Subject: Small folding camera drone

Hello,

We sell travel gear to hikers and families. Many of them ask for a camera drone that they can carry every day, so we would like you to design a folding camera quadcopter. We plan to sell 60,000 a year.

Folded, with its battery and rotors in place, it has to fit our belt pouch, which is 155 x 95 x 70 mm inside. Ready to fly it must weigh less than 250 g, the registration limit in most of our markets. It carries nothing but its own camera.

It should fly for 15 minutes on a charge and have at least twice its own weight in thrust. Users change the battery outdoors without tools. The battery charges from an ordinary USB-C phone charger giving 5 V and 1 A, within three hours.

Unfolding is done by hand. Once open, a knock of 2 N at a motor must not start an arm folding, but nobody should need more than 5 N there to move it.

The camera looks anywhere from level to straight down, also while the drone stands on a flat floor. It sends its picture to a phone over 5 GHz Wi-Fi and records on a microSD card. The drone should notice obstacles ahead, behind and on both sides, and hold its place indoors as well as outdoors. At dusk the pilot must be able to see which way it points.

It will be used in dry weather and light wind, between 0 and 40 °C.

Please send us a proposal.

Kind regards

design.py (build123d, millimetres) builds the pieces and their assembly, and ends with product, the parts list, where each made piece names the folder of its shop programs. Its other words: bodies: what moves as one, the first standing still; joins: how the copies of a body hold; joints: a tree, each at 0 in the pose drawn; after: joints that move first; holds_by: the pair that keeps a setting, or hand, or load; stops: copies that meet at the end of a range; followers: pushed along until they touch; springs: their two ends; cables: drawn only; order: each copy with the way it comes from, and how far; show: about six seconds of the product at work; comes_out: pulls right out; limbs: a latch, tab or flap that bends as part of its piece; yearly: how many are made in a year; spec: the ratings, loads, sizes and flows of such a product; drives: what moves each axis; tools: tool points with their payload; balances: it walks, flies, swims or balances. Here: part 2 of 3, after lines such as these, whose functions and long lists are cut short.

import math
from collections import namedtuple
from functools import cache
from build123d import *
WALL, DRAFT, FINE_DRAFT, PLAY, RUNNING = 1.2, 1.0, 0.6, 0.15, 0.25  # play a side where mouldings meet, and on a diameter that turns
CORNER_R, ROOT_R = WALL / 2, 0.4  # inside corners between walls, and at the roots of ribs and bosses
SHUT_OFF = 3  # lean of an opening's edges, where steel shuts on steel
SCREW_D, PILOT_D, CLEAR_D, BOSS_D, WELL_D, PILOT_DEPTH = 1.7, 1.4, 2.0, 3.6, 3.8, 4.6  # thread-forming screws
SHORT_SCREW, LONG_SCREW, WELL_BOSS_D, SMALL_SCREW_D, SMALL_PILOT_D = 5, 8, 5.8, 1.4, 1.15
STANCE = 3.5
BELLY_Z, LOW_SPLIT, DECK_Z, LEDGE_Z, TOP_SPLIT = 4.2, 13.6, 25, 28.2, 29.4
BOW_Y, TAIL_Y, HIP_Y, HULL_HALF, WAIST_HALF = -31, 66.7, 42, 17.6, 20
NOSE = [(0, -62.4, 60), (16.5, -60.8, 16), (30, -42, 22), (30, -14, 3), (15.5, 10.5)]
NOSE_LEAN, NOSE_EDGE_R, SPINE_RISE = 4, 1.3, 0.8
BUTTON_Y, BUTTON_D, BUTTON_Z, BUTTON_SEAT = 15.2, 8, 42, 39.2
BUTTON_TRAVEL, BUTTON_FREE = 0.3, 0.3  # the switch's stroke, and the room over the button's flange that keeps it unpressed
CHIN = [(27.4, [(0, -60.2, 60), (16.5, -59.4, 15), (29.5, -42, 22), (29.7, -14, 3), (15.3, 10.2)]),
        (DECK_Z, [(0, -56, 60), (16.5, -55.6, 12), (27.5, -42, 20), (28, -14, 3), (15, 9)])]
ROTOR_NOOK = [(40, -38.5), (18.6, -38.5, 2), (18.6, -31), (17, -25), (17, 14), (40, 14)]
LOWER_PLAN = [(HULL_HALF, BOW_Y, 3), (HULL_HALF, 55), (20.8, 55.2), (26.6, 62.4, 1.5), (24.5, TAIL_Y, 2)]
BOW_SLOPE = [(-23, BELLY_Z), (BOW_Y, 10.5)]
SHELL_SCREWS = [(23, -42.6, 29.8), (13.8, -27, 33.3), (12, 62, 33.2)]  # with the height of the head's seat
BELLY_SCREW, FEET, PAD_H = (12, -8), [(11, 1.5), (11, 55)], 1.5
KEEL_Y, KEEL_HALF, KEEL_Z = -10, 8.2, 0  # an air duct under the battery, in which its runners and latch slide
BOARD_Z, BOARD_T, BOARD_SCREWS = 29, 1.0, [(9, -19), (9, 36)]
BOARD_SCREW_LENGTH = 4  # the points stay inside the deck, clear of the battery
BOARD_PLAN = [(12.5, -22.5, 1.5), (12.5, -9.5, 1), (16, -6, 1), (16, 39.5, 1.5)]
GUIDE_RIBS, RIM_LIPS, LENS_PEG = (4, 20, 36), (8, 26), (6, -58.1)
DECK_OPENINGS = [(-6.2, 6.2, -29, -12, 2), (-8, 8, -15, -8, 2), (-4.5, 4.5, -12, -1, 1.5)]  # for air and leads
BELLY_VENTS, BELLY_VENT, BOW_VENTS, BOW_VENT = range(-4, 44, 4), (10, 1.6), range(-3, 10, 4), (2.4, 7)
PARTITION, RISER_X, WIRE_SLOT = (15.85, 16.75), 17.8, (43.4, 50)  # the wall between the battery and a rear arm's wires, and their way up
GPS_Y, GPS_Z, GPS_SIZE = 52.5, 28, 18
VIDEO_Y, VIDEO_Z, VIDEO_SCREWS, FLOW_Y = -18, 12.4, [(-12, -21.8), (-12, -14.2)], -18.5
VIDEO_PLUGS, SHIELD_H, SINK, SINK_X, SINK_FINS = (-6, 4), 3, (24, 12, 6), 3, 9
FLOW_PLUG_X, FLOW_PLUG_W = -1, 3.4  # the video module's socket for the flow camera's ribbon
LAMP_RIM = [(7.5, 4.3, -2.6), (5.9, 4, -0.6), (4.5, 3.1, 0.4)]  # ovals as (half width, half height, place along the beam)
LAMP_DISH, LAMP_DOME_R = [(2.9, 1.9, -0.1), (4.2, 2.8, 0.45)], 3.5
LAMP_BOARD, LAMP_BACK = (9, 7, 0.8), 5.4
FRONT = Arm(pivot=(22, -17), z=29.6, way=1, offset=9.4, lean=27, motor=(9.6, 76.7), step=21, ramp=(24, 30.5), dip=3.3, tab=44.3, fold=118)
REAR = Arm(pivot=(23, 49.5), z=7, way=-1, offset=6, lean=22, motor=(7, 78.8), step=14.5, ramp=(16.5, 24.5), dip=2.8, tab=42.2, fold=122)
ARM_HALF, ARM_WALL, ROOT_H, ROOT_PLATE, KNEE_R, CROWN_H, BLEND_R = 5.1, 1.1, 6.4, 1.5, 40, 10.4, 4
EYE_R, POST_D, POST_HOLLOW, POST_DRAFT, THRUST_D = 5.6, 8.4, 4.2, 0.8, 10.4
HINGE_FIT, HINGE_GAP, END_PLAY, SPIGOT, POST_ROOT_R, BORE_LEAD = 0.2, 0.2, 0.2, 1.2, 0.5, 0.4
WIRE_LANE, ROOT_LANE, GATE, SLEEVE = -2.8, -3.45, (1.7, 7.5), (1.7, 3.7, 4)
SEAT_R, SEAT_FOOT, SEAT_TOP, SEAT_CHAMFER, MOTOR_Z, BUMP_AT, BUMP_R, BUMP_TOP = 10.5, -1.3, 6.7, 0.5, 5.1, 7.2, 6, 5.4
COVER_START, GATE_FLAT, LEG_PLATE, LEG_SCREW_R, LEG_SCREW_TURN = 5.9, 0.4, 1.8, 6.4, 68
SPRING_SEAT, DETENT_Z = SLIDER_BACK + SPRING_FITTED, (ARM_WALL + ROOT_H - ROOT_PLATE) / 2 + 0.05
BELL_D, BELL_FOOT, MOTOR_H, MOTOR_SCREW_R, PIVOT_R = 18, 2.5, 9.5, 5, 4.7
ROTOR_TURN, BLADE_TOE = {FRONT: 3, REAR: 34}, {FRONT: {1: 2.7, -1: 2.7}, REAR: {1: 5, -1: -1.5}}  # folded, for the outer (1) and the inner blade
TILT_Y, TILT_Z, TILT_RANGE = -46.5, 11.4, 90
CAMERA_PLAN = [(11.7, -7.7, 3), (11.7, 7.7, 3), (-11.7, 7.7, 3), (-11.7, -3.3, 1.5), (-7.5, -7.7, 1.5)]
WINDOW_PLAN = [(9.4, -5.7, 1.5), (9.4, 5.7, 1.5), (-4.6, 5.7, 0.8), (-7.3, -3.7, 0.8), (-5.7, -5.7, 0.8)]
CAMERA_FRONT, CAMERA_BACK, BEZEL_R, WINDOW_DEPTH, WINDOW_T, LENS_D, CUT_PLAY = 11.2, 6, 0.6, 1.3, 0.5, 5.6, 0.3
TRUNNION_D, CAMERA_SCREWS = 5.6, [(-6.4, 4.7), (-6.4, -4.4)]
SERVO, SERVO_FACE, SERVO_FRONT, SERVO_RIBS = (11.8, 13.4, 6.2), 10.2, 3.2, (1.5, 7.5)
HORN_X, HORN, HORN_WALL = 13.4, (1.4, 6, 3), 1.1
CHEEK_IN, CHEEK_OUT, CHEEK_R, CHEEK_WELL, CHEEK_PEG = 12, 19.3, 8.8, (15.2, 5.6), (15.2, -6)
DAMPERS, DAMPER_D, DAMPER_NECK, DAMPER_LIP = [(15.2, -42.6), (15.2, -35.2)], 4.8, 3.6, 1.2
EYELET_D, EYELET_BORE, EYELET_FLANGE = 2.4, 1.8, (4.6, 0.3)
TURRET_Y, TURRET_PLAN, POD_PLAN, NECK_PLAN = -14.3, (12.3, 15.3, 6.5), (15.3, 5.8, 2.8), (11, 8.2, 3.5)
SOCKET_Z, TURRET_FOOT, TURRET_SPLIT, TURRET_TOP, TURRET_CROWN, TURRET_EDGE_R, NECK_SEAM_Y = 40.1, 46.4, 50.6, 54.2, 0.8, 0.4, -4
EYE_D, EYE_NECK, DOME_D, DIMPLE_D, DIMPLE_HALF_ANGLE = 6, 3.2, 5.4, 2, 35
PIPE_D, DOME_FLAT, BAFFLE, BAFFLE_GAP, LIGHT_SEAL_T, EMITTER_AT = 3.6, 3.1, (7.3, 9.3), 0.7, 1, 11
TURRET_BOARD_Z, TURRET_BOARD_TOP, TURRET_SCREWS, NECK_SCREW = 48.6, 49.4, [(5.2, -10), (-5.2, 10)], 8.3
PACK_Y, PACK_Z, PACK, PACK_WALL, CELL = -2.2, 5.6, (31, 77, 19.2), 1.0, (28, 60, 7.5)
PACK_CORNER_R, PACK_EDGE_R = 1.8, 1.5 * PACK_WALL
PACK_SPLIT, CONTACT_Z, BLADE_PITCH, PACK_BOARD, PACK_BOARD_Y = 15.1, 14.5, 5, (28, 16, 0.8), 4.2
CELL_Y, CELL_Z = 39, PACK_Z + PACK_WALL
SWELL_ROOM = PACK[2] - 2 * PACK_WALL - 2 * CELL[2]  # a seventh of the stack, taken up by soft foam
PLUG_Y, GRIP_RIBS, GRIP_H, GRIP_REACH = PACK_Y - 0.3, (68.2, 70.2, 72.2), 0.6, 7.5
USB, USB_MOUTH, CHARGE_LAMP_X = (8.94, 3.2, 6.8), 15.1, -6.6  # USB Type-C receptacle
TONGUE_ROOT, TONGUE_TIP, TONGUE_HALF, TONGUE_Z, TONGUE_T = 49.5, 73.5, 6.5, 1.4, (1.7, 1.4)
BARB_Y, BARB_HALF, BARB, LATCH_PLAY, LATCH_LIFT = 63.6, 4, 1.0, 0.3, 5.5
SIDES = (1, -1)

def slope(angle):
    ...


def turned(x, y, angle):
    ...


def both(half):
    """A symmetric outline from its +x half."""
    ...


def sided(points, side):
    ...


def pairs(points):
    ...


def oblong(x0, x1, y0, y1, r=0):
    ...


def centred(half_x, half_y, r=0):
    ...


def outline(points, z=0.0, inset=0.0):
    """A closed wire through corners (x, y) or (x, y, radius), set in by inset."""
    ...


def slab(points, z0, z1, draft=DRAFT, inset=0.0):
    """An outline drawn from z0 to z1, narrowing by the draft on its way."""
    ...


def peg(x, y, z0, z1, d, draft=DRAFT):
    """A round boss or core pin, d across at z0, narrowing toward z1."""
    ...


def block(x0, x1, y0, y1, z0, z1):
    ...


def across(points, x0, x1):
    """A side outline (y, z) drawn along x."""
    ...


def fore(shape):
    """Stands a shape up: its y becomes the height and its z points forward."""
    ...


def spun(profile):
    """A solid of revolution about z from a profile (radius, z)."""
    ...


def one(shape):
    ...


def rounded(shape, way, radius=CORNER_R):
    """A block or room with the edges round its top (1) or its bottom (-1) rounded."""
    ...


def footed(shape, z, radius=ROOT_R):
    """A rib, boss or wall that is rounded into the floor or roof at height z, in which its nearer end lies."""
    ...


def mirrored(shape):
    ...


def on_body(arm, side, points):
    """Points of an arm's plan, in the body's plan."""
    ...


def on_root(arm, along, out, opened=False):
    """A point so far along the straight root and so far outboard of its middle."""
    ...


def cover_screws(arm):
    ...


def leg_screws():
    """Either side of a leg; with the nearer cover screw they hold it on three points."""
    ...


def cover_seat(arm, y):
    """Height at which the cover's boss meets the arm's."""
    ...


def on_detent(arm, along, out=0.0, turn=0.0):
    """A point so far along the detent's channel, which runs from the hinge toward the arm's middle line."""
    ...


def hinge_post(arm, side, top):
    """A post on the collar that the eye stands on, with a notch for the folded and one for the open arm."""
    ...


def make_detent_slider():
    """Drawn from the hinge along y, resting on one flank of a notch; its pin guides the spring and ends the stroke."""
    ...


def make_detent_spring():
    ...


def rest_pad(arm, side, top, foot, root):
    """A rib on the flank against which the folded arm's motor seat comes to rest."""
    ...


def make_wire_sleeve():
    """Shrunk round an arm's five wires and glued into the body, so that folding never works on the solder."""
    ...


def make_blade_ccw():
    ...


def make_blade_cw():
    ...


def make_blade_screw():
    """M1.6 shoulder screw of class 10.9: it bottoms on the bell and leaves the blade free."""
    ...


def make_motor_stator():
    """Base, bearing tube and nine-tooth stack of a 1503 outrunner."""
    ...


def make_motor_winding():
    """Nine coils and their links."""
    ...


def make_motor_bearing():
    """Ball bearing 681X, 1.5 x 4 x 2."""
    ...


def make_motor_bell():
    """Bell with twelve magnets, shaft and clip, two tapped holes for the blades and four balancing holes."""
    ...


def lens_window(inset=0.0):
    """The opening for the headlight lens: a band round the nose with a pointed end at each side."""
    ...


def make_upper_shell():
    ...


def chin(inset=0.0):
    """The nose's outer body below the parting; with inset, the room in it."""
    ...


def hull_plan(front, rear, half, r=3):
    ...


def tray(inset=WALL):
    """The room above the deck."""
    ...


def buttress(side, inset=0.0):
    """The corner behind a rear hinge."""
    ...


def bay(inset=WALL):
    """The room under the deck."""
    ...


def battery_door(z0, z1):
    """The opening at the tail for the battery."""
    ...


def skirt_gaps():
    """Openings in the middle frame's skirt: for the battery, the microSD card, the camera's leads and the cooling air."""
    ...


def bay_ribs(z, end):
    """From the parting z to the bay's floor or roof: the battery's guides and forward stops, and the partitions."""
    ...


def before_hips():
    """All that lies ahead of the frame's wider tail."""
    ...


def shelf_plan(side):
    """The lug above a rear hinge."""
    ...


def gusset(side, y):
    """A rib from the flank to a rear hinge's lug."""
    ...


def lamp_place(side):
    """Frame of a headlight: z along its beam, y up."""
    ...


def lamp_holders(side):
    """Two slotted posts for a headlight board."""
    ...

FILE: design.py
@cache
def make_middle_frame():
    """Chin, front hinge ledges, board deck and roof of the battery bay in one moulding."""
    floor, spigot, post_top = DECK_Z + WALL, LOW_SPLIT - SPIGOT, FRONT.z + ROOT_H + 1.7
    with BuildPart() as frame:
        add(chin() - [rounded(slab(sided(ROTOR_NOOK, side), LEDGE_Z, 24, -DRAFT), 1) for side in SIDES])
        hull = slab(hull_plan(BOW_Y, HIP_Y + 5, HULL_HALF), LOW_SPLIT, LEDGE_Z + 0.5, -FINE_DRAFT)
        add([hull, footed(hull, LEDGE_Z, CORNER_R), footed(hull, DECK_Z, CORNER_R) & block(-15, 15, BOW_Y - 2, BOW_Y + 1, 20, 30),
             slab(hull_plan(-4, HIP_Y - 0.5, WAIST_HALF, 0), LEDGE_Z, TOP_SPLIT, 0),
             slab(both([(WAIST_HALF, HIP_Y - 3), (WAIST_HALF, TAIL_Y + 0.1, 2)]), TOP_SPLIT, LOW_SPLIT, -FINE_DRAFT) - before_hips(),
             *map(buttress, SIDES), *(slab(shelf_plan(side), LOW_SPLIT, LOW_SPLIT + 1.6, 0) for side in SIDES)])
        add([*tray(), *bay(), *skirt_gaps(), lens_window()], mode=Mode.SUBTRACT)
        # Hinges
        for side in SIDES:
            (fx, fy), (rx, ry) = sided([FRONT.pivot, REAR.pivot], side)
            stop = [on_root(FRONT, a, ARM_HALF + o, True) for a, o in ((5, 0), (14, 0), (14, 2), (5, 2))]
            add([hinge_post(FRONT, side, post_top), slab(on_body(FRONT, side, stop), TOP_SPLIT - 0.3, TOP_SPLIT + 3.5, 0.5),
                 rest_pad(FRONT, side, TOP_SPLIT, 20.5, 19.6),
                 Pos(rx, ry) * spun([(0, spigot), (POST_HOLLOW / 2 - 0.35, spigot), (POST_HOLLOW / 2 - 0.05, spigot + 0.3),
                                     (POST_HOLLOW / 2 - 0.05, LOW_SPLIT + 0.5), (0, LOW_SPLIT + 0.5)]),
                 peg(rx, ry, LOW_SPLIT + 1, spigot + PILOT_DEPTH + 1, BOSS_D), *(gusset(side, y) for y in (ry - 3.6, ry + 3.6))])
            add([peg(fx, fy, LEDGE_Z, post_top - WALL, POST_HOLLOW), peg(rx, ry, spigot, spigot + PILOT_DEPTH, PILOT_D, FINE_DRAFT)],
                mode=Mode.SUBTRACT)
        # Bosses, locating lips, board holders and battery guides
        holders = [lamp_holders(side) for side in SIDES]
        for x, y, z in pairs(SHELL_SCREWS[:1]):  # tied to the wall behind them
            add([peg(x, y, z + WALL, floor - 0.5, WELL_BOSS_D, -FINE_DRAFT),
                 slab(oblong(x - 1.5, x + 1.5, y, y + WELL_BOSS_D / 2 + 0.4), TOP_SPLIT - 0.4, floor - 0.3, -FINE_DRAFT)])
        add([*(footed(peg(x, y, z + WALL, floor - 0.5, WELL_BOSS_D, -FINE_DRAFT), floor) for x, y, z in pairs(SHELL_SCREWS[1:])),
             *(footed(peg(x, y, BOARD_Z, floor - 0.5, BOSS_D + 0.4, -DRAFT), floor) for x, y in pairs(BOARD_SCREWS)),
             *(footed(peg(x, y, LOW_SPLIT, DECK_Z + 0.5, BOSS_D, -FINE_DRAFT), DECK_Z) for x, y in pairs([BELLY_SCREW])),
             *(post for posts, _ in holders for post in posts),
             *(slab(sided(oblong(17.7, 18.6, y, y + 10), side), TOP_SPLIT - 0.3, TOP_SPLIT + 1.2, 0) for side in SIDES for y in RIM_LIPS),
             *bay_ribs(LOW_SPLIT, DECK_Z),
             *(slab(sided(oblong(15.3, 17, y - 0.5, y + 0.5), side), BOARD_Z, floor - 0.5, -DRAFT) for side in SIDES
               for y in (BUTTON_Y - 2, BUTTON_Y + 2)),
             *(footed(slab(sided(oblong(5, 6, GPS_Y - 7, GPS_Y + 7), side), GPS_Z, floor - 0.5, -DRAFT), floor) for side in SIDES),
             *(peg(x, y, TOP_SPLIT + 1.5, floor + 0.4, 1.6, -DRAFT) for x, y in pairs([LENS_PEG])),
             *(slab(sided(oblong(4.7, 5.7, PLUG_Y - 3.2, PLUG_Y), side), CONTACT_Z + 3.6, DECK_Z + 0.5, -FINE_DRAFT) for side in SIDES)])
        add([*(hole for x, y, z in pairs(SHELL_SCREWS) for hole in (peg(x, y, 24, z + 2, CLEAR_D, 0), peg(x, y, z, 24, WELL_D, -FINE_DRAFT))),
             *(peg(x, y, BOARD_Z, DECK_Z - 1, PILOT_D, FINE_DRAFT) for x, y in pairs(BOARD_SCREWS)),
             *(peg(x, y, LOW_SPLIT, LOW_SPLIT + PILOT_DEPTH + 1.5, PILOT_D, FINE_DRAFT) for x, y in pairs([BELLY_SCREW])),
             *(slot for _, slot in holders), *(peg(x, y, 24, floor + 0.5, DAMPER_NECK, 0) for x, y in pairs(DAMPERS)),
             *(peg(x, y, floor, TOP_SPLIT + 1, DAMPER_D, -DRAFT) for x, y in pairs(DAMPERS)),
             *(slab(oblong(*opening), 24, 27, 0) for opening in DECK_OPENINGS),
             *(slab(sided(oblong(RISER_X - SLEEVE[0] / 2, RISER_X + SLEEVE[0] / 2, *WIRE_SLOT, 0.4), side), 24, 27, 0, -0.02) for side in SIDES)],
            mode=Mode.SUBTRACT)
    return frame.part


@cache
def belly(inset=0.0):
    (y0, z0), (y1, z1) = BOW_SLOPE
    lift, plan = inset * 1.3, [(x, y, *(max(r, inset + CORNER_R + 0.3) for r in radius)) for x, y, *radius in LOWER_PLAN]
    with BuildPart() as tub:
        add(slab(both(plan), LOW_SPLIT + inset, BELLY_Z + inset, 0.8, inset))
        add(across([(y0 + 1 + inset * 0.2, z0 - 0.8 + lift), (2 * y1 - y0, 2 * z1 - z0 + lift), (2 * y1 - y0, 0), (y0 + 1 + inset * 0.2, 0)], -30,
                   30), mode=Mode.SUBTRACT)
        if inset:
            fillet([edge for face in tub.faces() if face.normal_at().Z < -0.5 for edge in face.edges()], CORNER_R)
        else:
            chamfer([edge for edge in tub.faces().sort_by(Axis.Z)[0].edges() if edge.geom_type == GeomType.LINE and abs(edge.center().X) > 15 and edge.center().Y < 40], 0.7)
    return tub.part


def hinge_pocket(side):
    """The room in which a rear arm swings; its back wall is the stop, and its two open ends lean more."""
    foot, top, sections = REAR.z - HINGE_GAP, LOW_SPLIT + 1, []
    for z in (foot, top):
        lean = (z - foot) * slope(SHUT_OFF)
        back = [on_root(REAR, along, ARM_HALF + out, True) for along, out in ((4.5, 0), (11, 0), (12.2, 0.6 * lean), (22, 2 * lean))]
        plan = [(-6.3, -5.6), (-2.3, -5.85), *back, (15, 13 + lean), (-5.5, 13 + lean), (-5.5, 8), (-6.3, 8)]
        sections.append(outline(on_body(REAR, side, plan), z, (foot - z) * slope(FINE_DRAFT)))
    return Solid.make_loft(sections, True)


def keel(inset=0.0):
    """The duct along the belly; with inset, the room in it, which is open at the tail."""
    plan = both([(KEEL_HALF, KEEL_Y, 2), (KEEL_HALF, 75 if inset else TAIL_Y - 0.45)])
    return rounded(slab(plan, KEEL_Z + inset, BELLY_Z + 0.3 + 1.2 * inset, -SHUT_OFF, inset), -1)


def plug_holders():
    """Two slotted posts for the contact block's flange, each with a rib ahead of it."""
    floor = BELLY_Z + WALL
    posts = [(oblong(6.2, 8.6, PLUG_Y - 3.3, PLUG_Y - 0.1), CONTACT_Z + 3.5), (oblong(6.2, 7.2, PLUG_Y - 5.1, PLUG_Y - 3), CONTACT_Z + 1.5)]
    outside = block(-20, 20, -20, 20, -5, floor - 0.5) - keel(WALL / 2)
    return [slab(sided(plan, side), top, KEEL_Z, -0.5) - outside for side in SIDES for plan, top in posts]


@cache
def make_lower_shell():
    """Belly with the battery bay's floor, the keel, the rear hinges' posts and four feet."""
    floor, (bx, by), sole, socket = BELLY_Z + WALL, BELLY_SCREW, PAD_H - STANCE, LOW_SPLIT - SPIGOT
    with BuildPart() as shell:
        add([belly(), keel(), footed(keel(), BELLY_Z, CORNER_R) - block(-20, 20, TAIL_Y - 1.5, 80, -5, 10),
             *(footed(peg(x, y, floor - 0.5, sole, 7.4, 3), BELLY_Z, CORNER_R) for x, y in pairs(FEET))])
        add([belly(WALL), keel(WALL), *map(hinge_pocket, SIDES), battery_door(floor, LOW_SPLIT + 1)], mode=Mode.SUBTRACT)
        for side in SIDES:
            x, y = sided([REAR.pivot], side)[0]
            lug = sided([(15.9, 37.5), (22, 37.5, 2), (28.6, 45, 6), (28.6, 53.5, 8), (25.2, 61.4), (20.9, 56), (15.9, 56)], side)
            stop = [on_root(REAR, a, ARM_HALF + o, True) for a, o in ((3.3, 0), (12, 0), (12, 1.2), (3.3, 1.2))]
            add([slab(lug, floor - 0.2, REAR.z - HINGE_GAP, 0), hinge_post(REAR, side, LOW_SPLIT), rest_pad(REAR, side, LOW_SPLIT, 11, 16.6),
                 slab(on_body(REAR, side, stop), floor - 0.2, LOW_SPLIT, 0.5)])
            add([peg(x, y, socket, LOW_SPLIT + 1, POST_HOLLOW, 0), peg(x, y, 3, LOW_SPLIT, CLEAR_D, 0), peg(x, y, socket - WALL, 3, WELL_D, -DRAFT)],
                mode=Mode.SUBTRACT)
        rail = [(0, floor - 0.3), (TAIL_Y - 0.5, floor - 0.3), (TAIL_Y - 0.5, floor), (TAIL_Y - 4, PACK_Z), (0, PACK_Z)]
        add([*(footed(peg(side * bx, by, LOW_SPLIT, floor - 0.5, WELL_BOSS_D, -DRAFT), floor) for side in SIDES),
             *(footed(peg(x, y, VIDEO_Z, BELLY_Z, BOSS_D, -DRAFT), floor) for x, y in VIDEO_SCREWS),
             footed(slab(oblong(12, 13, VIDEO_Y - 2, VIDEO_Y + 2), VIDEO_Z, floor - 0.5, -0.5), floor),
             *(across(rail, side * 7.4, side * 8.4) for side in SIDES), *bay_ribs(LOW_SPLIT, floor), *plug_holders(),
             Pos(0, FLOW_Y) * slab(centred(5.6, 5.6, 1.2), floor - 0.3, floor + 1.5, 0)])
        # Hollow feet, screw wells, the flow camera's pocket, the latch's window, a driver's way to four shell screws, and vents
        add([*(rounded(peg(x, y, floor + 1, sole + WALL, 4.8, 3), -1) for x, y in pairs(FEET)),
             *(hole for side in SIDES for hole in (peg(side * bx, by, 3, 15, CLEAR_D, 0), peg(side * bx, by, LOW_SPLIT - WALL, 3, WELL_D, -DRAFT))),
             *(peg(x, y, VIDEO_Z, VIDEO_Z - PILOT_DEPTH, PILOT_D, FINE_DRAFT) for x, y in VIDEO_SCREWS),
             block(-7.6, 7.6, PLUG_Y - 2.35, PLUG_Y - 1.15, CONTACT_Z - 3.5, 20),
             Pos(0, FLOW_Y) * slab(centred(4.65, 4.65), floor, floor + 2, 0), peg(0, FLOW_Y, 3, floor + 1, 5.5, 0),
             slab(oblong(-BARB_HALF - 0.8, BARB_HALF + 0.8, BARB_Y - 6, BARB_Y + LATCH_PLAY, 0.5), -1, floor, 0),
             *(peg(x, y, 3, LOW_SPLIT, WELL_D, 0) for x, y, _ in pairs(SHELL_SCREWS[1:])),
             *(slab(oblong(-BELLY_VENT[0] / 2, BELLY_VENT[0] / 2, y, y + BELLY_VENT[1], 0.7), -1, floor, 0) for y in BELLY_VENTS),
             *(slab(oblong(x - BOW_VENT[0] / 2, x + BOW_VENT[0] / 2, BOW_Y + 2, BOW_Y + 6, 0.7), 3, LOW_SPLIT, 0) for x in BOW_VENTS)],
            mode=Mode.SUBTRACT)
    return shell.part


def lens_back(less=0.0):
    """All that lies behind the headlight lens."""
    (_, mid), (_, low) = CHIN
    return Solid.make_loft([outline(both(plan), z, inset - less) for plan, z,
                            inset in ((low, 25.6, 1.0), (mid, 27.6, 1.6), (NOSE, 30, 2.4), (NOSE, 36, 2.8))], True)


def lamp_eye():
    """An oval rim round a dish, with a dome in its middle."""
    rim, dish = (Solid.make_loft([Wire([Edge.make_ellipse(a, b, Plane.XY.offset(z))]) for a, b, z in ovals], True) for ovals in (LAMP_RIM, LAMP_DISH))
    dome = Pos(0, 0, LAMP_DISH[0][2] + 0.5 - LAMP_DOME_R) * Rot(90, 0, 0) * Rot(0, 0, -90) * Solid.make_sphere(LAMP_DOME_R)
    return rim, one(dish - dome)


@cache
def make_headlight_lens():
    """One clear band round the nose with an eye before each lamp; a lip behind the upper shell keeps it in."""
    with BuildPart() as lens:
        add([slab(both(NOSE), TOP_SPLIT, 36, NOSE_LEAN), chin()])
        rim, dish = lamp_eye()
        add([lamp_place(side) * rim for side in SIDES])
        add([lamp_place(side) * dish for side in SIDES], mode=Mode.SUBTRACT)
        add(lens_window(0.1), mode=Mode.INTERSECT)
        add(slab(both(NOSE), TOP_SPLIT + 0.3, 32.6, NOSE_LEAN, WALL + PLAY) & block(-15, 15, -70, -45, 20, 40))
        add(lens_back(), mode=Mode.SUBTRACT)
    return lens.part


def make_power_button():
    top, flange = BOARD_Z + BOARD_T + 2.5, BUTTON_SEAT - BUTTON_FREE
    with BuildPart() as button:
        add(spun([(0, top), (1.1, top), (1.25, BUTTON_Z - WALL), (BUTTON_D / 2 - 1.15, BUTTON_Z - WALL), (BUTTON_D / 2 - 1.1, flange - 1),
                  (BUTTON_D / 2 + 1, flange - 1), (BUTTON_D / 2 + 1, flange),
                  (BUTTON_D / 2, flange), (BUTTON_D / 2 - 0.05, BUTTON_Z, 0.3), (0, BUTTON_Z)]))
    return button.part


def make_switch_case():
    """Tact switch 4.2 x 3.2 x 2.5."""
    with BuildPart() as case:
        Box(4.2, 3.2, 1.8, align=(Align.CENTER, Align.CENTER, Align.MIN))
        add(peg(0, 0, 0.8, 1.8, 2.1, 0), mode=Mode.SUBTRACT)
    return case.part


def make_switch_plunger():
    with BuildPart() as plunger:
        add(peg(0, 0, 0.8 + BUTTON_TRAVEL, 2.5, 2, 0))
    return plunger.part


# ---------------------------------------------------------------- camera

def axle(x0, x1, d):
    return Plane.YZ * peg(0, 0, x0, x1, d, 0)


def camera_half(way, inset=0.0):
    """The housing in front of the tilt axis (1) or behind it (-1), where a hump takes the servo."""
    if way > 0:
        return [fore(slab(CAMERA_PLAN, -inset, CAMERA_FRONT - 1.5 - inset * 0.85, inset=inset))]
    hump, deep = oblong(-3, 11.5, -4.4, 4.4, 1.3), SERVO[1] - SERVO_FRONT + WALL
    return [fore(slab(CAMERA_PLAN, inset, inset - CAMERA_BACK, inset=inset)), fore(slab(hump, inset - 1, inset - deep, 0.6, inset))]


@cache
def make_camera_front():
    recess = CAMERA_FRONT - WINDOW_DEPTH
    with BuildPart() as front:
        add([*camera_half(1), fore(slab(CAMERA_PLAN, CAMERA_FRONT - 1.6, CAMERA_FRONT, 5, 0.2))])
        fillet(front.faces().sort_by(Axis.Y)[0].edges(), BEZEL_R)
        add(axle(-CHEEK_IN - WALL, CHEEK_IN + WALL, TRUNNION_D) & block(-20, 20, -5, 0, -5, 5))
        add([*camera_half(1, WALL), axle(-20, 20, TRUNNION_D - 2), fore(slab(WINDOW_PLAN, recess, CAMERA_FRONT + 0.1, -15, -CUT_PLAY))],
            mode=Mode.SUBTRACT)
        # Screw bosses, the pocket for the camera module and a rib that presses the servo home
        add([*(fore(peg(x, z, 0, recess - 0.6, BOSS_D, -FINE_DRAFT)) for x, z in CAMERA_SCREWS),
             fore(slab(centred(5.2, 5.2, 1), 6.3, recess - 0.6, 0)),
             fore(slab(oblong(SERVO_RIBS[1] - 0.5, SERVO_RIBS[1] + 0.5, -6.8, 6.8), SERVO_FRONT, recess - 0.6, -0.5))])
        add([*(fore(peg(x, z, 0, PILOT_DEPTH, PILOT_D, FINE_DRAFT)) for x, z in CAMERA_SCREWS), fore(slab(centred(4.1, 4.1), 5, recess - WALL, 0)),
             fore(peg(0, 0, 5, 12, LENS_D + RUNNING, 0))], mode=Mode.SUBTRACT)
    return front.part


@cache
def make_camera_back():
    """The servo wedges into the hump and between four ribs, without play."""
    with BuildPart() as back:
        add([*camera_half(-1), axle(-CHEEK_IN - WALL, CHEEK_IN + WALL, TRUNNION_D) & block(-20, 20, 0, 5, -5, 5)])
        add([*camera_half(-1, WALL), axle(-20, 20, TRUNNION_D - 2)], mode=Mode.SUBTRACT)
        add([fore(peg(x, z, 0, 0.5 - CAMERA_BACK, WELL_BOSS_D - 0.2, -FINE_DRAFT)) & camera_half(-1, 0.5)[0] for x, z in CAMERA_SCREWS])
        add([fore(slab(oblong(x - 0.5, x + 0.5, way * (SERVO[2] / 2 + 0.04), way * 7), 0, WALL - CAMERA_BACK - 0.3, -0.5))
             for x in SERVO_RIBS for way in SIDES])
        add([hole for x, z in CAMERA_SCREWS for hole in (fore(peg(x, z, 1, -8, CLEAR_D, 0)), fore(peg(x, z, -WALL, -8, WELL_D - 0.2, -DRAFT)))],
            mode=Mode.SUBTRACT)
    return back.part


def make_camera_window():
    with BuildPart() as window:
        add(slab(WINDOW_PLAN, 0, WINDOW_T, 0))
        add(peg(0, 0, 0, WINDOW_T, LENS_D + 2 * CUT_PLAY, 0), mode=Mode.SUBTRACT)
    return window.part


def make_camera_module():
    """Sensor, holder and lens barrel."""
    seat = CAMERA_FRONT - WINDOW_DEPTH - WALL
    with BuildPart() as module:
        add([fore(slab(centred(4, 4), 4, seat, 0)), fore(peg(0, 0, seat, seat + 1.1, LENS_D, 0))])
        add(fore(spun([(0, seat + 0.9), (1.1, seat + 0.7), (1.6, seat + 0.4), (2.3, seat + 1.1), (0, seat + 1.1)])), mode=Mode.SUBTRACT)
    return module.part


def make_servo_case():
    long, wide, thick = SERVO
    with BuildPart() as case:
        add(slab(oblong(SERVO_FACE - long, SERVO_FACE, -SERVO_FRONT, wide - SERVO_FRONT, 0.5), -thick / 2, thick / 2, 0))
        add(axle(SERVO_FACE - 2, SERVO_FACE, 3.1), mode=Mode.SUBTRACT)
    return case.part


def make_servo_horn():
    """The servo's splined output with its one-armed horn."""
    thick, long, wide = HORN
    with BuildPart() as horn:
        add([axle(SERVO_FACE - 2, HORN_X + thick, 3), block(HORN_X, HORN_X + thick, 0, long, -wide / 2, wide / 2)])
        add(axle(HORN_X + thick - PILOT_DEPTH, HORN_X + thick, SMALL_PILOT_D), mode=Mode.SUBTRACT)
    return horn.part


def cheek_disc(x0, x1, r, draft=0.6):
    """A disc on the tilt axis whose faces have draft toward front and rear."""
    lean = 10 * slope(draft)
    return axle(x0 - 1, x1 + 1, 2 * r) & slab([(x0, 0), (x0 + lean, -10), (x1 - lean, -10), (x1, 0), (x1 - lean, 10), (x0 + lean, 10)], -10, 10, 0)


@cache
def make_cheek_cover_left():
    """Front half of a cheek with its whole end disc; the screw in its well closes the camera's bearing."""
    (wx, wz), (px, pz), rim = CHEEK_WELL, CHEEK_PEG, CHEEK_OUT - 0.7
    with BuildPart() as cover:
        add(cheek_disc(CHEEK_IN, rim, CHEEK_R) - slab([(0, 0), (rim - 1.1, 0), (rim - 1, 10), (0, 10)], -10, 10, 0))
        add(Plane.YZ * spun([(0, rim - 0.5), (CHEEK_R - 0.7, rim - 0.5), (CHEEK_R - 0.7, rim + 0.3), (CHEEK_R - 1.2, CHEEK_OUT + 0.1),
                             (0, CHEEK_OUT + 0.1)]) & cheek_disc(CHEEK_IN, CHEEK_OUT, 10))
        add(cheek_disc(CHEEK_IN + WALL, rim - 1.1,
                       CHEEK_R - WALL) - [fore(peg(wx, wz, -1, 9, WELL_BOSS_D - 0.2, -FINE_DRAFT)), fore(peg(px, pz, -1, 9, 3, -FINE_DRAFT))],
            mode=Mode.SUBTRACT)
        add(fore(peg(px, pz, 0.5, -2, 1.5, 0)))
        add([axle(0, CHEEK_IN + WALL + 0.3, TRUNNION_D + RUNNING), fore(peg(wx, wz, -1, 3, CLEAR_D, 0)),
             fore(peg(wx, wz, WALL, 10, WELL_D - 0.2, -DRAFT)),
             Plane.YZ * spun([(CHEEK_R - 0.25, wx), (CHEEK_R + 0.2, wx - 0.35), (CHEEK_R + 0.2, wx + 0.35)])], mode=Mode.SUBTRACT)
    return cover.part


def make_cheek_cover_right():
    return mirrored(make_cheek_cover_left())


BRACKET_TOP, BRACKET_OUT, YOKE_Z = DECK_Z - DAMPER_LIP - TILT_Z, CHEEK_OUT - 1.9, CHEEK_R + 0.7


def bracket_room(side, inset=WALL):
    room = cheek_disc(CHEEK_IN + inset, CHEEK_OUT + 3, CHEEK_R - inset)
    return room if side > 0 else room.mirror(Plane.YZ)


def yoke_pilots():
    return [peg(x, y - TILT_Y, BRACKET_TOP, BRACKET_TOP - PILOT_DEPTH - 0.3, PILOT_D, FINE_DRAFT) for x, y in pairs(DAMPERS)]


@cache
def make_camera_bracket():
    """Rear halves of both cheeks on a yoke that hangs in four dampers."""
    (wx, wz), (px, pz), ((dx, front_y), (_, rear_y)) = CHEEK_WELL, CHEEK_PEG, DAMPERS
    front_y, rear_y, lean = front_y - TILT_Y, rear_y - TILT_Y, 13 * slope(0.6)
    with BuildPart() as half:
        add(cheek_disc(CHEEK_IN, BRACKET_OUT, CHEEK_R) - block(0, 30, -10, 0, -10, 10))
        add([slab([(dx - 1.9 - lean, rear_y + 2), (dx + 1.9 - lean, rear_y + 2), (dx + 1.9, 0), (dx - 1.9, 0)], YOKE_Z, BRACKET_TOP, 0),
             fore(slab(oblong(dx - 1.8, dx + 1.8, 6, YOKE_Z + 1), 0, -front_y - 2, 0.6))])
        add(bracket_room(1) - [fore(peg(wx, wz, 1, -9, BOSS_D, -FINE_DRAFT)), fore(peg(px, pz, 1, -9, BOSS_D + 0.2, -FINE_DRAFT))],
            mode=Mode.SUBTRACT)
        add([axle(0, CHEEK_IN + WALL + 0.3, TRUNNION_D + RUNNING), fore(peg(wx, wz, 1, -PILOT_DEPTH, PILOT_D, FINE_DRAFT)),
             fore(peg(px, pz, 1, -2.4, 1.5 + RUNNING, 0))], mode=Mode.SUBTRACT)
    with BuildPart() as bracket:
        add([half.part, half.part.mirror(Plane.YZ), block(-dx, dx, rear_y, rear_y + 2, YOKE_Z, BRACKET_TOP)])
        add(yoke_pilots(), mode=Mode.SUBTRACT)
        # The servo's horn lies tight in a fork, and is screwed on its axis to the fork's slotted wall
        (thick, long, wide), slot, root = HORN, (SMALL_SCREW_D + RUNNING) / 2, 3.6
        ease = long / 2 * slope(FINE_DRAFT)
        seat, back, prong = HORN_X + thick + ease, HORN_X + thick + HORN_WALL, wide / 2 + HORN_WALL
        add(fore(slab(oblong(CHEEK_IN + 0.6, back, -prong, prong), 0, -7.7, -FINE_DRAFT)
                 - slab(oblong(0, seat, -2 * prong, 2 * prong), 0, -root, FINE_DRAFT)
                 + slab(oblong(seat, back, -prong, prong), 0, 2, FINE_DRAFT)))
        add([fore(slab(oblong(HORN_X - 0.1, seat, -wide / 2 - ease, wide / 2 + ease), 0, -long - 0.5, FINE_DRAFT)),
             across(oblong(-4, slot, -slot, slot, 0.8), seat - 0.1, seat + 2)], mode=Mode.SUBTRACT)
        # The leads are laid into a notch in the other cheek
        add(fore(slab(oblong(-CHEEK_OUT, 1.5 - wx, -0.5, 2.5, 1), -4, -10, 0)), mode=Mode.SUBTRACT)
    return bracket.part


def make_damper():
    """Rubber grommet, 4 high when free and drawn as its eyelet squeezes it."""
    with BuildPart() as damper:
        add(spun([(EYELET_D / 2, -DAMPER_LIP), (DAMPER_D / 2, -DAMPER_LIP), (DAMPER_D / 2, 0), (DAMPER_NECK / 2, 0), (DAMPER_NECK / 2, WALL),
                  (DAMPER_D / 2, WALL), (DAMPER_D / 2, WALL + DAMPER_LIP), (EYELET_D / 2, WALL + DAMPER_LIP)]))
    return damper.part


def make_damper_eyelet():
    """The screw clamps this tube and not the rubber; its flange is wider than the deck's hole."""
    (flange_d, flange_t), top = EYELET_FLANGE, WALL + DAMPER_LIP
    with BuildPart() as eyelet:
        add(spun([(EYELET_BORE / 2, -DAMPER_LIP), (EYELET_D / 2, -DAMPER_LIP), (EYELET_D / 2, top), (flange_d / 2, top),
                  (flange_d / 2, top + flange_t), (EYELET_BORE / 2, top + flange_t)]))
    return eyelet.part


# ---------------------------------------------------------------- obstacle turret

EYES = [(0, -TURRET_PLAN[1], 0), (POD_PLAN[0], 0, 90), (0, TURRET_PLAN[1], 180), (-POD_PLAN[0], 0, 270)]


def eye_place(x, y, turn):
    return Pos(x, y, TURRET_SPLIT) * Rot(0, 0, turn) * Rot(90, 0, 0)


def turret_half(way, inset=0.0):
    """The turret above its parting (1) or below it (-1)."""
    start = TURRET_SPLIT - way * inset
    if way < 0:
        head = [slab(centred(*TURRET_PLAN), start, TURRET_FOOT + inset, 2, inset),
                slab(centred(*POD_PLAN), start, TURRET_FOOT + 0.8 + inset * 0.8, 2, inset)]
        neck = rounded(slab(centred(*NECK_PLAN), SOCKET_Z + inset, TURRET_FOOT + 0.2 + inset, -DRAFT, inset), -1)
        return [*(rounded(room, -1) for room in head), neck] if inset else [*head, footed(neck, TURRET_FOOT, CORNER_R)]
    radius = 16 ** 2 / (2 * TURRET_CROWN)
    top = TURRET_TOP + TURRET_CROWN - inset
    crown = Pos(0, 0, top - radius) * Rot(90, 0, 0) * Solid.make_sphere(radius)
    return [slab(centred(*TURRET_PLAN), start, 57, 2, inset) & crown, slab(centred(*POD_PLAN), start, TURRET_TOP - 0.2 - inset * 0.9, 2, inset)]


@cache
def make_turret_cap():
    with BuildPart() as cap:
        add([solid.fillet(TURRET_EDGE_R, solid.faces().sort_by(Axis.Z)[-1].edges()) for solid in map(one, turret_half(1))])
        add([*turret_half(1, WALL), *(eye_place(*eye) * peg(0, 0, -2, 1, EYE_NECK + RUNNING, 0) for eye in EYES),
             peg(0, 0, 50, 57, DOME_D + RUNNING, 0)], mode=Mode.SUBTRACT)
        # Screw bosses, and a tube that shuts the receiver off from the emitters
        foot, (inner, outer) = TURRET_BOARD_TOP + BAFFLE_GAP, BAFFLE
        add([*(peg(x, y, TURRET_BOARD_TOP, TURRET_TOP, BOSS_D - 0.3, -FINE_DRAFT) for x, y in TURRET_SCREWS),
             peg(0, 0, foot, TURRET_TOP, outer, -FINE_DRAFT) - peg(0, 0, foot, TURRET_TOP, inner, FINE_DRAFT)])
        add([peg(x, y, TURRET_BOARD_Z, TURRET_TOP - 0.6, SMALL_PILOT_D, FINE_DRAFT) for x, y in TURRET_SCREWS], mode=Mode.SUBTRACT)
    return cap.part


@cache
def make_turret_base():
    with BuildPart() as base:
        add(turret_half(-1))
        seam = [(NECK_PLAN[0] - 0.25, NECK_SEAM_Y), (NECK_PLAN[0] + 0.2, NECK_SEAM_Y - 0.35), (NECK_PLAN[0] + 0.2, NECK_SEAM_Y + 0.35)]
        add([slab(sided(seam, side), TURRET_FOOT - CORNER_R - 0.1, SOCKET_Z - 0.1, -FINE_DRAFT) for side in SIDES], mode=Mode.SUBTRACT)
        add([*turret_half(-1, WALL), *(eye_place(*eye) * peg(0, 0, -2, 1, EYE_NECK + RUNNING, 0) for eye in EYES)], mode=Mode.SUBTRACT)
        # Bosses and the plug's opening
        add([*(peg(x, y, TURRET_FOOT + 0.5, TURRET_BOARD_Z, WELL_BOSS_D - 0.4, 0) for x, y in TURRET_SCREWS),
             *(footed(peg(side * NECK_SCREW, 0, SOCKET_Z + 6, SOCKET_Z + 0.5, BOSS_D, -FINE_DRAFT), SOCKET_Z + WALL) for side in SIDES)])
        add([*(hole for x, y in TURRET_SCREWS
               for hole in (peg(x, y, TURRET_FOOT - 0.1, 50, SMALL_SCREW_D + 0.25, 0),
                            peg(x, y, TURRET_FOOT - CORNER_R, TURRET_BOARD_Z - 1, WELL_D - 0.6, 0))),
             *(peg(side * NECK_SCREW, 0, SOCKET_Z, SOCKET_Z + PILOT_DEPTH, PILOT_D, FINE_DRAFT) for side in SIDES),
             slab(centred(4.6, 2.6, 1), 39, 43, 0)], mode=Mode.SUBTRACT)
    return base.part

def make_sensor_window():
    """Infrared window: a spool that lies in the parting of the turret's halves."""
    with BuildPart() as window:
        add(spun([(0, -WALL - 1.1), (2.1, -WALL - 1.05), (2.1, -WALL - 0.15), (EYE_NECK / 2, -WALL - 0.15), (EYE_NECK / 2, 0.05), (EYE_D / 2, 0.08),
                  (EYE_D / 2, 1.15, 0.3), (0, 1.25)]))
    return window.part


def make_receiver_dome():
    """A light pipe: the cone in its top turns echoes from all round down onto the receiver."""
    top, r, foot = TURRET_TOP + TURRET_CROWN, DOME_D / 2, TURRET_BOARD_TOP + 1.1
    flange, rim = top - WALL - 0.05, (DIMPLE_D / 2, top + 1.2)
    with BuildPart() as dome:
        with BuildSketch(Plane.XZ):
            with BuildLine():
                Polyline((r, top - 0.1), (r, flange), (r + 0.8, flange), (r + 0.8, flange - 1), (PIPE_D / 2, flange - 1), (PIPE_D / 2 - 0.05, foot),
                         (0, foot), (0, rim[1] - rim[0] / slope(DIMPLE_HALF_ANGLE)), rim)
                RadiusArc(rim, (r, top - 0.1), 3.3)
            make_face()
        revolve(axis=Axis.Z)
        # A flat keeps the gate's stub clear of the cap
        add(block(DOME_FLAT, DOME_D, -r, r, foot, top), mode=Mode.SUBTRACT)
    return dome.part


def make_light_seal():
    """Black foam ring on the board, into which the cap's tube presses by a third."""
    with BuildPart() as seal:
        with BuildSketch():
            Circle(BAFFLE[1] / 2 + 0.2)
            Circle(BAFFLE[0] / 2 - 0.4, mode=Mode.SUBTRACT)
        extrude(amount=LIGHT_SEAL_T)
    return seal.part


# ---------------------------------------------------------------- battery

def pack_half(way, inset=0.0):
    """The battery's case above its parting (1) or below it (-1); its round edges keep the wall even and lead it into the bay."""
    wide, long, high = PACK
    plan, face = oblong(-wide / 2, wide / 2, PACK_Y, PACK_Y + long, PACK_CORNER_R), PACK_Z + high * (way > 0)
    return rounded(slab(plan, PACK_SPLIT - way * inset, face - way * inset, FINE_DRAFT, inset), way, PACK_EDGE_R - inset)


def pack_mouth():
    return fore(slab(oblong(-5.2, 5.2, CONTACT_Z - 3.2, CONTACT_Z + 3.2), -PACK_Y + 1, -PACK_Y - 2, 0))


def pack_notches(way):
    """Half the opening for the charging socket, and in the lid a peephole for the charge lamp."""
    wide, high, _ = USB
    face, start = PACK_BOARD_Y - PACK_BOARD[2], PACK_SPLIT - way * 0.1
    socket = slab(oblong(12, 17, face - high - 0.1, face + 0.1), PACK_SPLIT + way * (wide / 2 + 0.15), start, -SHUT_OFF)
    lamp = slab(oblong(CHARGE_LAMP_X - 0.5, CHARGE_LAMP_X + 0.5, PACK_Y - 1, PACK_Y + 2), PACK_SPLIT + 1.2, start, -SHUT_OFF)
    return [socket, lamp] if way > 0 else [socket]


def pack_slots(z0, z1):
    """Ribs that hold the board."""
    return [slab(sided(oblong(12.8, 14.9, y, y + 0.9), side), z0, z1, -0.5) for side in SIDES
            for y in (PACK_BOARD_Y - PACK_BOARD[2] - 1.1, PACK_BOARD_Y + 0.2)]


def pack_grips(way):
    """Ribs on the sides, behind the tail."""
    half = PACK[0] / 2
    return [slab(sided(oblong(half - 0.6, half + GRIP_H, y - 0.5, y + 0.5), side), PACK_SPLIT, PACK_SPLIT + way * GRIP_REACH, FINE_DRAFT)
            for side in SIDES for y in GRIP_RIBS]


def grip_rib(y, z, way):
    """A rib across the latch's tab (-1) or the lid (1), between which thumb and finger pinch."""
    return slab(oblong(0.5 - TONGUE_HALF, TONGUE_HALF - 0.5, y - 0.7, y + 0.7), z - way * 0.2, z + way * GRIP_H, 20)


def pack_latch():
    """The tongue with its barb and tab, on two runners that stiffen its root and key the pack in the keel."""
    (root_t, tip_t), top, foot, end = TONGUE_T, PACK_Z + 0.3, TONGUE_ROOT - TONGUE_T[0], PACK_Y + PACK[1] - 1.7
    tongue = [(foot - 1, top), (foot - 1, PACK_Z), (foot - 0.1, PACK_Z, CORNER_R), (foot, TONGUE_Z), (TONGUE_TIP, TONGUE_Z),
              (TONGUE_TIP, TONGUE_Z + tip_t), (TONGUE_ROOT, TONGUE_Z + root_t, 0.8), (TONGUE_ROOT, PACK_Z - 0.25, 0.8), (end, PACK_Z), (end, top)]
    runner = [(PACK_Y + 2, top), (PACK_Y + 2, PACK_Z), (PACK_Y + 5, PACK_Z - 2), (foot - 12, PACK_Z - 2), (foot - 3, TONGUE_Z),
              (foot + 0.5, TONGUE_Z), (foot + 0.5, top)]
    barb = [(BARB_Y - 5, TONGUE_Z + 0.1), (BARB_Y - 1, TONGUE_Z - BARB), (BARB_Y, TONGUE_Z - BARB), (BARB_Y, TONGUE_Z + 0.1)]
    strip = lambda x0, x1: slab(oblong(x0, x1, -10, 80), top, 0, FINE_DRAFT)
    runners = [across(runner, -9, 9) & strip(side * (TONGUE_HALF - 1.2), side * TONGUE_HALF) for side in SIDES]
    return [across(tongue, -9, 9) & strip(-TONGUE_HALF, TONGUE_HALF), across(barb, -BARB_HALF, BARB_HALF),
            *runners, *(footed(rib & block(-9, 9, PACK_Y + 5, 80, 0, top), PACK_Z) for rib in runners),
            *(grip_rib(y, TONGUE_Z, -1) for y in GRIP_RIBS)]


@cache
def make_battery_case():
    """Lower half of the pack, with the latch under its floor; the cells lie flat on that floor."""
    floor, inner, front, end = PACK_Z + PACK_WALL, PACK[0] / 2 - PACK_WALL, PACK_Y + PACK_WALL, PACK_Y + PACK[1] - PACK_WALL
    with BuildPart() as case:
        add(pack_half(-1) - pack_half(-1, PACK_WALL))
        add([*pack_slots(PACK_SPLIT, floor - 0.4), *pack_grips(-1), *pack_latch(),
             slab(oblong(-6, 6, PACK_BOARD_Y - 1.6, PACK_BOARD_Y + 0.8), floor - 0.4, floor + 0.5, 0)])
        # Ribs inside the rim locate the lid for welding; those on the sides are the cells' end stops too
        stops = [oblong(12.8, inner + 0.3, *(CELL_Y + way * (CELL[1] / 2 + y) for y in (0.3, 1.4))) for way in SIDES]
        within = pack_half(-1, 0.3) - block(-20, 20, -9, 80, PACK_SPLIT, 30) + pack_half(1, PACK_WALL + 0.12)
        for plan in (*stops, oblong(9, 10.2, front - 0.3, front + 1.2), oblong(9, 10.2, end - 1.2, end + 0.3)):
            add([slab(sided(plan, side), PACK_SPLIT + 1.2, floor - 0.4, -0.5) & within for side in SIDES])
        # A collar round the socket's mouth
        add(slab(oblong(-6.4, 6.4, front - 0.3, front + 0.4), PACK_SPLIT, floor - 0.4, -0.5) & within)
        add([pack_mouth(), *pack_notches(-1)], mode=Mode.SUBTRACT)
    return case.part


@cache
def make_battery_lid():
    """Upper half of the pack."""
    top = PACK_Z + PACK[2]
    with BuildPart() as lid:
        add(pack_half(1) - pack_half(1, PACK_WALL))
        add([*pack_slots(PACK_SPLIT, top - 0.6), *pack_grips(1), *(grip_rib(y, top, 1) for y in GRIP_RIBS)])
        add([pack_mouth(), *pack_notches(1)], mode=Mode.SUBTRACT)
    return lid.part


def make_cell():
    """Lithium polymer pouch cell 752860."""
    with BuildPart() as cell:
        Box(*CELL, align=(Align.CENTER, Align.CENTER, Align.MIN))
        fillet(cell.edges().filter_by(Axis.Y), 1.5)
    return cell.part


def make_cell_pad():
    """Soft foam, 3 thick when free, that gives way as the cells swell."""
    with BuildPart() as pad:
        Box(20, 30, SWELL_ROOM, align=(Align.CENTER, Align.CENTER, Align.MIN))
    return pad.part


def make_cell_thermistor():
    """Film thermistor, taped to the upper cell."""
    with BuildPart() as thermistor:
        Box(3.6, 6, 0.6, align=(Align.CENTER, Align.CENTER, Align.MIN))
    return thermistor.part


def make_charging_socket():
    """USB Type-C receptacle, drawn on its board with its mouth toward +x."""
    wide, high, long = USB
    with BuildPart() as socket:
        with BuildSketch(Plane.YZ.offset(USB_MOUTH)), Locations((0, high / 2)):
            RectangleRounded(wide, high, 1.3)
        extrude(amount=-long)
        with BuildSketch(Plane.YZ.offset(USB_MOUTH)), Locations((0, high / 2)):
            RectangleRounded(8.34, 2.56, 1)
            Rectangle(6.69, 0.7, mode=Mode.SUBTRACT)
        extrude(amount=-6.2, mode=Mode.SUBTRACT)
    return socket.part


def make_battery_socket():
    """Blade socket: two power poles, pitch 5, and the thermistor's pole between them."""
    with BuildPart() as socket:
        add(block(-5, 5, PACK_Y + 0.1, PACK_BOARD_Y - PACK_BOARD[2], -3, 3))
        add([block(side * BLADE_PITCH / 2 - 0.3, side * BLADE_PITCH / 2 + 0.3, PACK_Y, PACK_Y + 4.6, -2.1, 2.1) for side in (*SIDES, 0)],
            mode=Mode.SUBTRACT)
    return socket.part


def make_contact_block():
    """Three-pole blade plug with a flange and solder tails; it stands back from the pack, which ribs stop."""
    with BuildPart() as plug:
        add([block(-6, 6, PLUG_Y - 3.2, PLUG_Y, -3.5, 3.5), block(-7.5, 7.5, PLUG_Y - 2.25, PLUG_Y - 1.25, -3.5, 3.5),
             *(block(side * BLADE_PITCH / 2 - 0.3, side * BLADE_PITCH / 2 + 0.3, PLUG_Y - 5.2, PACK_Y + 4.2, -2, 2) for side in (*SIDES, 0))])
    return plug.part


# ---------------------------------------------------------------- boards and modules

def bare_board(plan, thickness, holes=()):
    with BuildPart() as board:
        add(slab(plan, 0, thickness, 0))
        for x, y in holes:
            add(peg(x, y, 0, thickness, CLEAR_D, 0), mode=Mode.SUBTRACT)
    return board.part


TURRET_BOARD_PLAN = both([(9.5, -12.6, 3), (9.5, -3.2, 1), (12.6, -3.2, 1), (12.6, 3.2, 1), (9.5, 3.2, 1), (9.5, 12.6, 3)])
LAMP_BOARD_PLAN, PACK_BOARD_PLAN = centred(LAMP_BOARD[0] / 2, LAMP_BOARD[1] / 2, 0.5), centred(PACK_BOARD[0] / 2, PACK_BOARD[1] / 2, 0.5)


def make_main_board():
    return bare_board(both(BOARD_PLAN), BOARD_T, pairs(BOARD_SCREWS))


def make_turret_board():
    return bare_board(TURRET_BOARD_PLAN, TURRET_BOARD_TOP - TURRET_BOARD_Z, TURRET_SCREWS)


def make_headlight_board():
    return bare_board(LAMP_BOARD_PLAN, LAMP_BOARD[2])


def make_battery_board():
    return bare_board(PACK_BOARD_PLAN, PACK_BOARD[2])


def make_gps_module():
    """Receiver and compass under a 15 mm ceramic patch."""
    with BuildPart() as module:
        add([slab(centred(7.5, 7.5), 0, 1.8, 0), slab(centred(GPS_SIZE / 2, GPS_SIZE / 2, 1), 1.8, 2.6, 0), slab(centred(7.5, 7.5, 1.5), 2.6, 6.6, 0),
             peg(0, 1, 6.6, 7, 1.6, 0)])
    return module.part


def make_video_module():
    """Encoder and 5 GHz Wi-Fi under a shield, with a microSD holder for a card of 15 x 11 x 1."""
    with BuildPart() as module:
        add([slab(oblong(-15, 15.5, -6.5, 6.5, 1), 0, 1, 0), slab(oblong(-10, 9, -10, -5, 1), 0, 1, 0), block(2, 15.5, -6.3, 6.3, 1, SHIELD_H - 0.2),
             block(-9, 1.5, -6, 6, 1, SHIELD_H), *(block(x - 3, x + 3, -9.6, -7, 1, 2.2) for x in VIDEO_PLUGS),
             block(FLOW_PLUG_X - FLOW_PLUG_W / 2, FLOW_PLUG_X + FLOW_PLUG_W / 2, -9.6, -7, 1, 2.2)])
        add([*(peg(x, y - VIDEO_Y, 0, 1, CLEAR_D, 0) for x, y in VIDEO_SCREWS), block(3, 15.5, -5.6, 5.6, 1.3, 2.4)], mode=Mode.SUBTRACT)
    return module.part


def make_heat_sink():
    """Extruded, with its fins along the air's way from the bow."""
    long, wide, high = SINK
    with BuildPart() as sink:
        Box(long, wide, 1.2, align=(Align.CENTER, Align.CENTER, Align.MIN))
        with GridLocations((long - 0.8) / (SINK_FINS - 1), 0, SINK_FINS, 1):
            Box(0.8, wide, high, align=(Align.CENTER, Align.CENTER, Align.MIN))
    return sink.part


def make_flow_camera():
    with BuildPart() as module:
        add([slab(centred(4.5, 4.5), 0, 4, 0), peg(0, 0, 0, -1.1, 5.2, 0)])
        add(spun([(0, -0.7), (1.2, -0.7), (1.9, -1.1), (0, -1.1)]), mode=Mode.SUBTRACT)
    return module.part


# ---------------------------------------------------------------- standard parts

def pan_screw(d, length, head_d, head_h, point):
    with BuildPart() as screw:
        add(spun([(0, -length), (0.15 if point > 1 else 0.6, -length), (d / 2, point - length), (d / 2, 0), (head_d / 2, 0),
                  (head_d / 2, 0.55 * head_h), (0.33 * head_d, head_h), (0, head_h)]))
        with BuildSketch(Plane.XY.offset(head_h)):
            Rectangle(d, 0.4)
            Rectangle(0.4, d)
        extrude(amount=-0.7, mode=Mode.SUBTRACT)
    return screw.part


def make_screw():
    return pan_screw(SCREW_D, SHORT_SCREW, 3.2, 1.41, 1.36)


def make_long_screw():
    return pan_screw(SCREW_D, LONG_SCREW, 3.2, 1.41, 1.36)


def make_board_screw():
    return pan_screw(SCREW_D, BOARD_SCREW_LENGTH, 3.2, 1.41, 1.36)


def make_small_screw():
    return pan_screw(SMALL_SCREW_D, SHORT_SCREW, 2.7, 1.16, 1.12)


def make_motor_screw():
    return pan_screw(1.6, 3, 3.2, 1.3, 0.19)


def make_foot_pad():
    with BuildPart() as pad:
        add(spun([(0, 0), (3, 0), (2.5, -PAD_H), (0, -PAD_H)]))
    return pad.part


def make_status_lamp():
    with BuildPart() as lamp:
        add([spun([(0, 0), (1.9, 0), (1.9, 1), (1.5, 1), (1.5, 5.16, 1.45), (0, 5.16)]),
             *(block(side * 1.27 - 0.25, side * 1.27 + 0.25, -0.25, 0.25, -4, 0) for side in SIDES)])
    return lamp.part


# ---------------------------------------------------------------- where things go

CORNERS = {"front left": (FRONT, 1), "front right": (FRONT, -1), "rear left": (REAR, 1), "rear right": (REAR, -1)}
ARM_COPIES = ["Front arm left-1", "Front arm right-1", "Rear arm left-1", "Rear arm right-1"]
COVER_COPIES = ["Leg cover left-1", "Leg cover right-1", "Arm cover left-1", "Arm cover right-1"]
BLADES = [(corner, outer) for corner in CORNERS for outer in SIDES]
UP, DOWN, AHEAD, ASTERN = [0, 0, 1], [0, 0, -1], [0, -1, 0], [0, 1, 0]
FLIP = Rot(180, 0, 0)

# Main board: where its plugs and wire pads lie
PLUGS = {"servo": (-4.4, -13.2), "video": (3.6, -13.2), "lamps": (0, -18.9), "turret": (0, -7.5), "gps": (0, 35.8)}
BATTERY_PADS, MOTOR_PAD_X, PAD_PITCH = [(2.2, -3), (-2.2, -3)], 14.3, 2.4
READING_PAD = (0, -3)  # for the battery's temperature
MOTOR_PAD_Y, LAMP_PAD_Y = {FRONT: 4.5, REAR: 26.5}, {FRONT: -2.4, REAR: 33.4}
AERIAL_PAD, LAMP_PAD, PLUG_H, CORE_D = (0, 31.8), (1.5, 2.2), 4.3, 0.5
CELL_PADS, THERMISTOR_PADS, THERMISTOR_AT = [(-9.4, 5.6), (-4.8, 5.6), (-0.2, 5.6)], [(9.2, 6.7), (11, 6.7)], (9, 13)
# An arm's wires as (diameter, colour, place in the stack), and the middles of their sleeves
ARM_WIRES = [(0.7, "black", -1.25), (0.7, "red", -0.55), (0.7, "yellow", 0.15), (0.5, "red", 0.75), (0.5, "black", 1.25)]
SLEEVE_AT = {FRONT: (12.5, -6.8, BOARD_Z + BOARD_T + SLEEVE[1] / 2), REAR: (RISER_X, WIRE_SLOT[0] + SLEEVE[1] / 2, DECK_Z + 1.6)}
BODY = Pos(0, 0, STANCE)


def lifted(x, y, z):
    """A point of the body, over the floor."""
    return [x, y, z + STANCE]


def hand(corner):
    """1 for an arm that opens clockwise seen from above; its rotor turns the other way."""
    # Neighbours must turn against each other to fly, so the front left blades are the mirror of the front right ones, not alike
    arm, side = CORNERS[corner]
    return side * arm.way


def phase_pad(corner, phase):
    """The hole for phase A (0), B or C, beside its driver. All four motors are wired alike, black, red and yellow to A, B and C,
    and each driver's direction pin is strapped for its rotor's hand."""
    arm, side = CORNERS[corner]
    return side * MOTOR_PAD_X, MOTOR_PAD_Y[arm] - side * (phase - 1) * PAD_PITCH


def on_arm(corner, x, y, z):
    arm, side = CORNERS[corner]
    return [*on_body(arm, side, [(x, y)])[0], arm.z + z]


def arm_place(corner, x=0.0, y=0.0, z=0.0):
    return BODY * Pos(*on_arm(corner, x, y, z)) * Rot(0, 0, 0 if CORNERS[corner][0].way > 0 else 180)


def sleeve_place(corner):
    arm, side = CORNERS[corner]
    return BODY * Pos(*sided([SLEEVE_AT[arm]], side)[0]) * Rot(0 if arm is FRONT else 90, 0, 0)


def detent_point(corner, along):
    return lifted(*on_arm(corner, *on_detent(CORNERS[corner][0], along), DETENT_Z))


def detent_way(corner):
    return [b - a for a, b in zip(detent_point(corner, 0), detent_point(corner, 1))]


def detent_place(corner):
    x, y, _ = detent_way(corner)
    return Pos(*detent_point(corner, 0)) * Rot(0, 0, math.degrees(math.atan2(-x, y)))


def motor_place(corner):
    return arm_place(corner, *CORNERS[corner][0].motor, MOTOR_Z)


def blade_pivot(corner, outer):
    arm = CORNERS[corner][0]
    dx, dy = turned(outer * PIVOT_R, 0, ROTOR_TURN[arm])
    return lifted(*on_arm(corner, arm.motor[0] + dx, arm.motor[1] + dy, MOTOR_Z + MOTOR_H))


def blade_place(corner, outer):
    arm = CORNERS[corner][0]
    return Pos(*blade_pivot(corner, outer)) * Rot(0, 0, -90 * arm.way - hand(corner) * outer * BLADE_TOE[arm][outer])


def blade_out(corner, outer):
    """Degrees from folded to flying."""
    arm = CORNERS[corner][0]
    return 90 + BLADE_TOE[arm][outer] + outer * ROTOR_TURN[arm]


CAMERA, TURRET = BODY * Pos(0, TILT_Y, TILT_Z), BODY * Pos(0, TURRET_Y, 0)
CELL_TOP = CELL_Z + 2 * CELL[2]
PACK_BOARD_PLACE = BODY * Pos(0, PACK_BOARD_Y, PACK_SPLIT) * Rot(90, 0, 0)
SCREW_PLACES = {
    "cover": [arm_place(corner, x, y, cover_seat(arm, y) - WALL) * FLIP for corner, (arm, _) in CORNERS.items() for x, y in cover_screws(arm)],
    "leg": [arm_place(corner, x, y, SEAT_FOOT + LEG_PLATE - WALL) * FLIP for corner, (arm, _) in CORNERS.items() if arm is FRONT for x,
            y in leg_screws()],
    "shell": [BODY * Pos(*seat) * FLIP for seat in pairs(SHELL_SCREWS)],
    "belly": [BODY * Pos(*seat) * FLIP for seat in pairs([(*BELLY_SCREW, LOW_SPLIT - WALL), (*REAR.pivot, LOW_SPLIT - SPIGOT - WALL)])],
    "video": [BODY * Pos(x, y, VIDEO_Z + 1) for x, y in VIDEO_SCREWS],
    "camera": [CAMERA * Pos(x, WALL, z) * Rot(-90, 0, 0) for x, z in CAMERA_SCREWS],
    "cheek": [CAMERA * Pos(x, -WALL, z) * Rot(90, 0, 0) for x, z in pairs([CHEEK_WELL])],
    "neck": [TURRET * Pos(side * NECK_SCREW, 0, SOCKET_Z - WALL) * FLIP for side in SIDES],
}

if __name__ == "__main__":
    stator, winding, bearing, bell = make_motor_stator(), make_motor_winding(), make_motor_bearing(), make_motor_bell()
    blade_cw, blade_ccw, blade_screw, lamp = make_blade_cw(), make_blade_ccw(), make_blade_screw(), make_status_lamp()
    slider, spring = make_detent_slider(), make_detent_spring()
    screw, long_screw, motor_screw, damper, pad = make_screw(), make_long_screw(), make_motor_screw(), make_damper(), make_foot_pad()
    sensor_window, headlight_board, cell = make_sensor_window(), make_headlight_board(), make_cell()
    sleeve, eyelet, small_screw, board_screw = make_wire_sleeve(), make_damper_eyelet(), make_small_screw(), make_board_screw()
    assembly = Compound(children=[
        BODY * make_middle_frame(),  # Middle frame-1
        BODY * make_upper_shell(),  # Upper shell-1
        BODY * make_lower_shell(),  # Lower shell-1
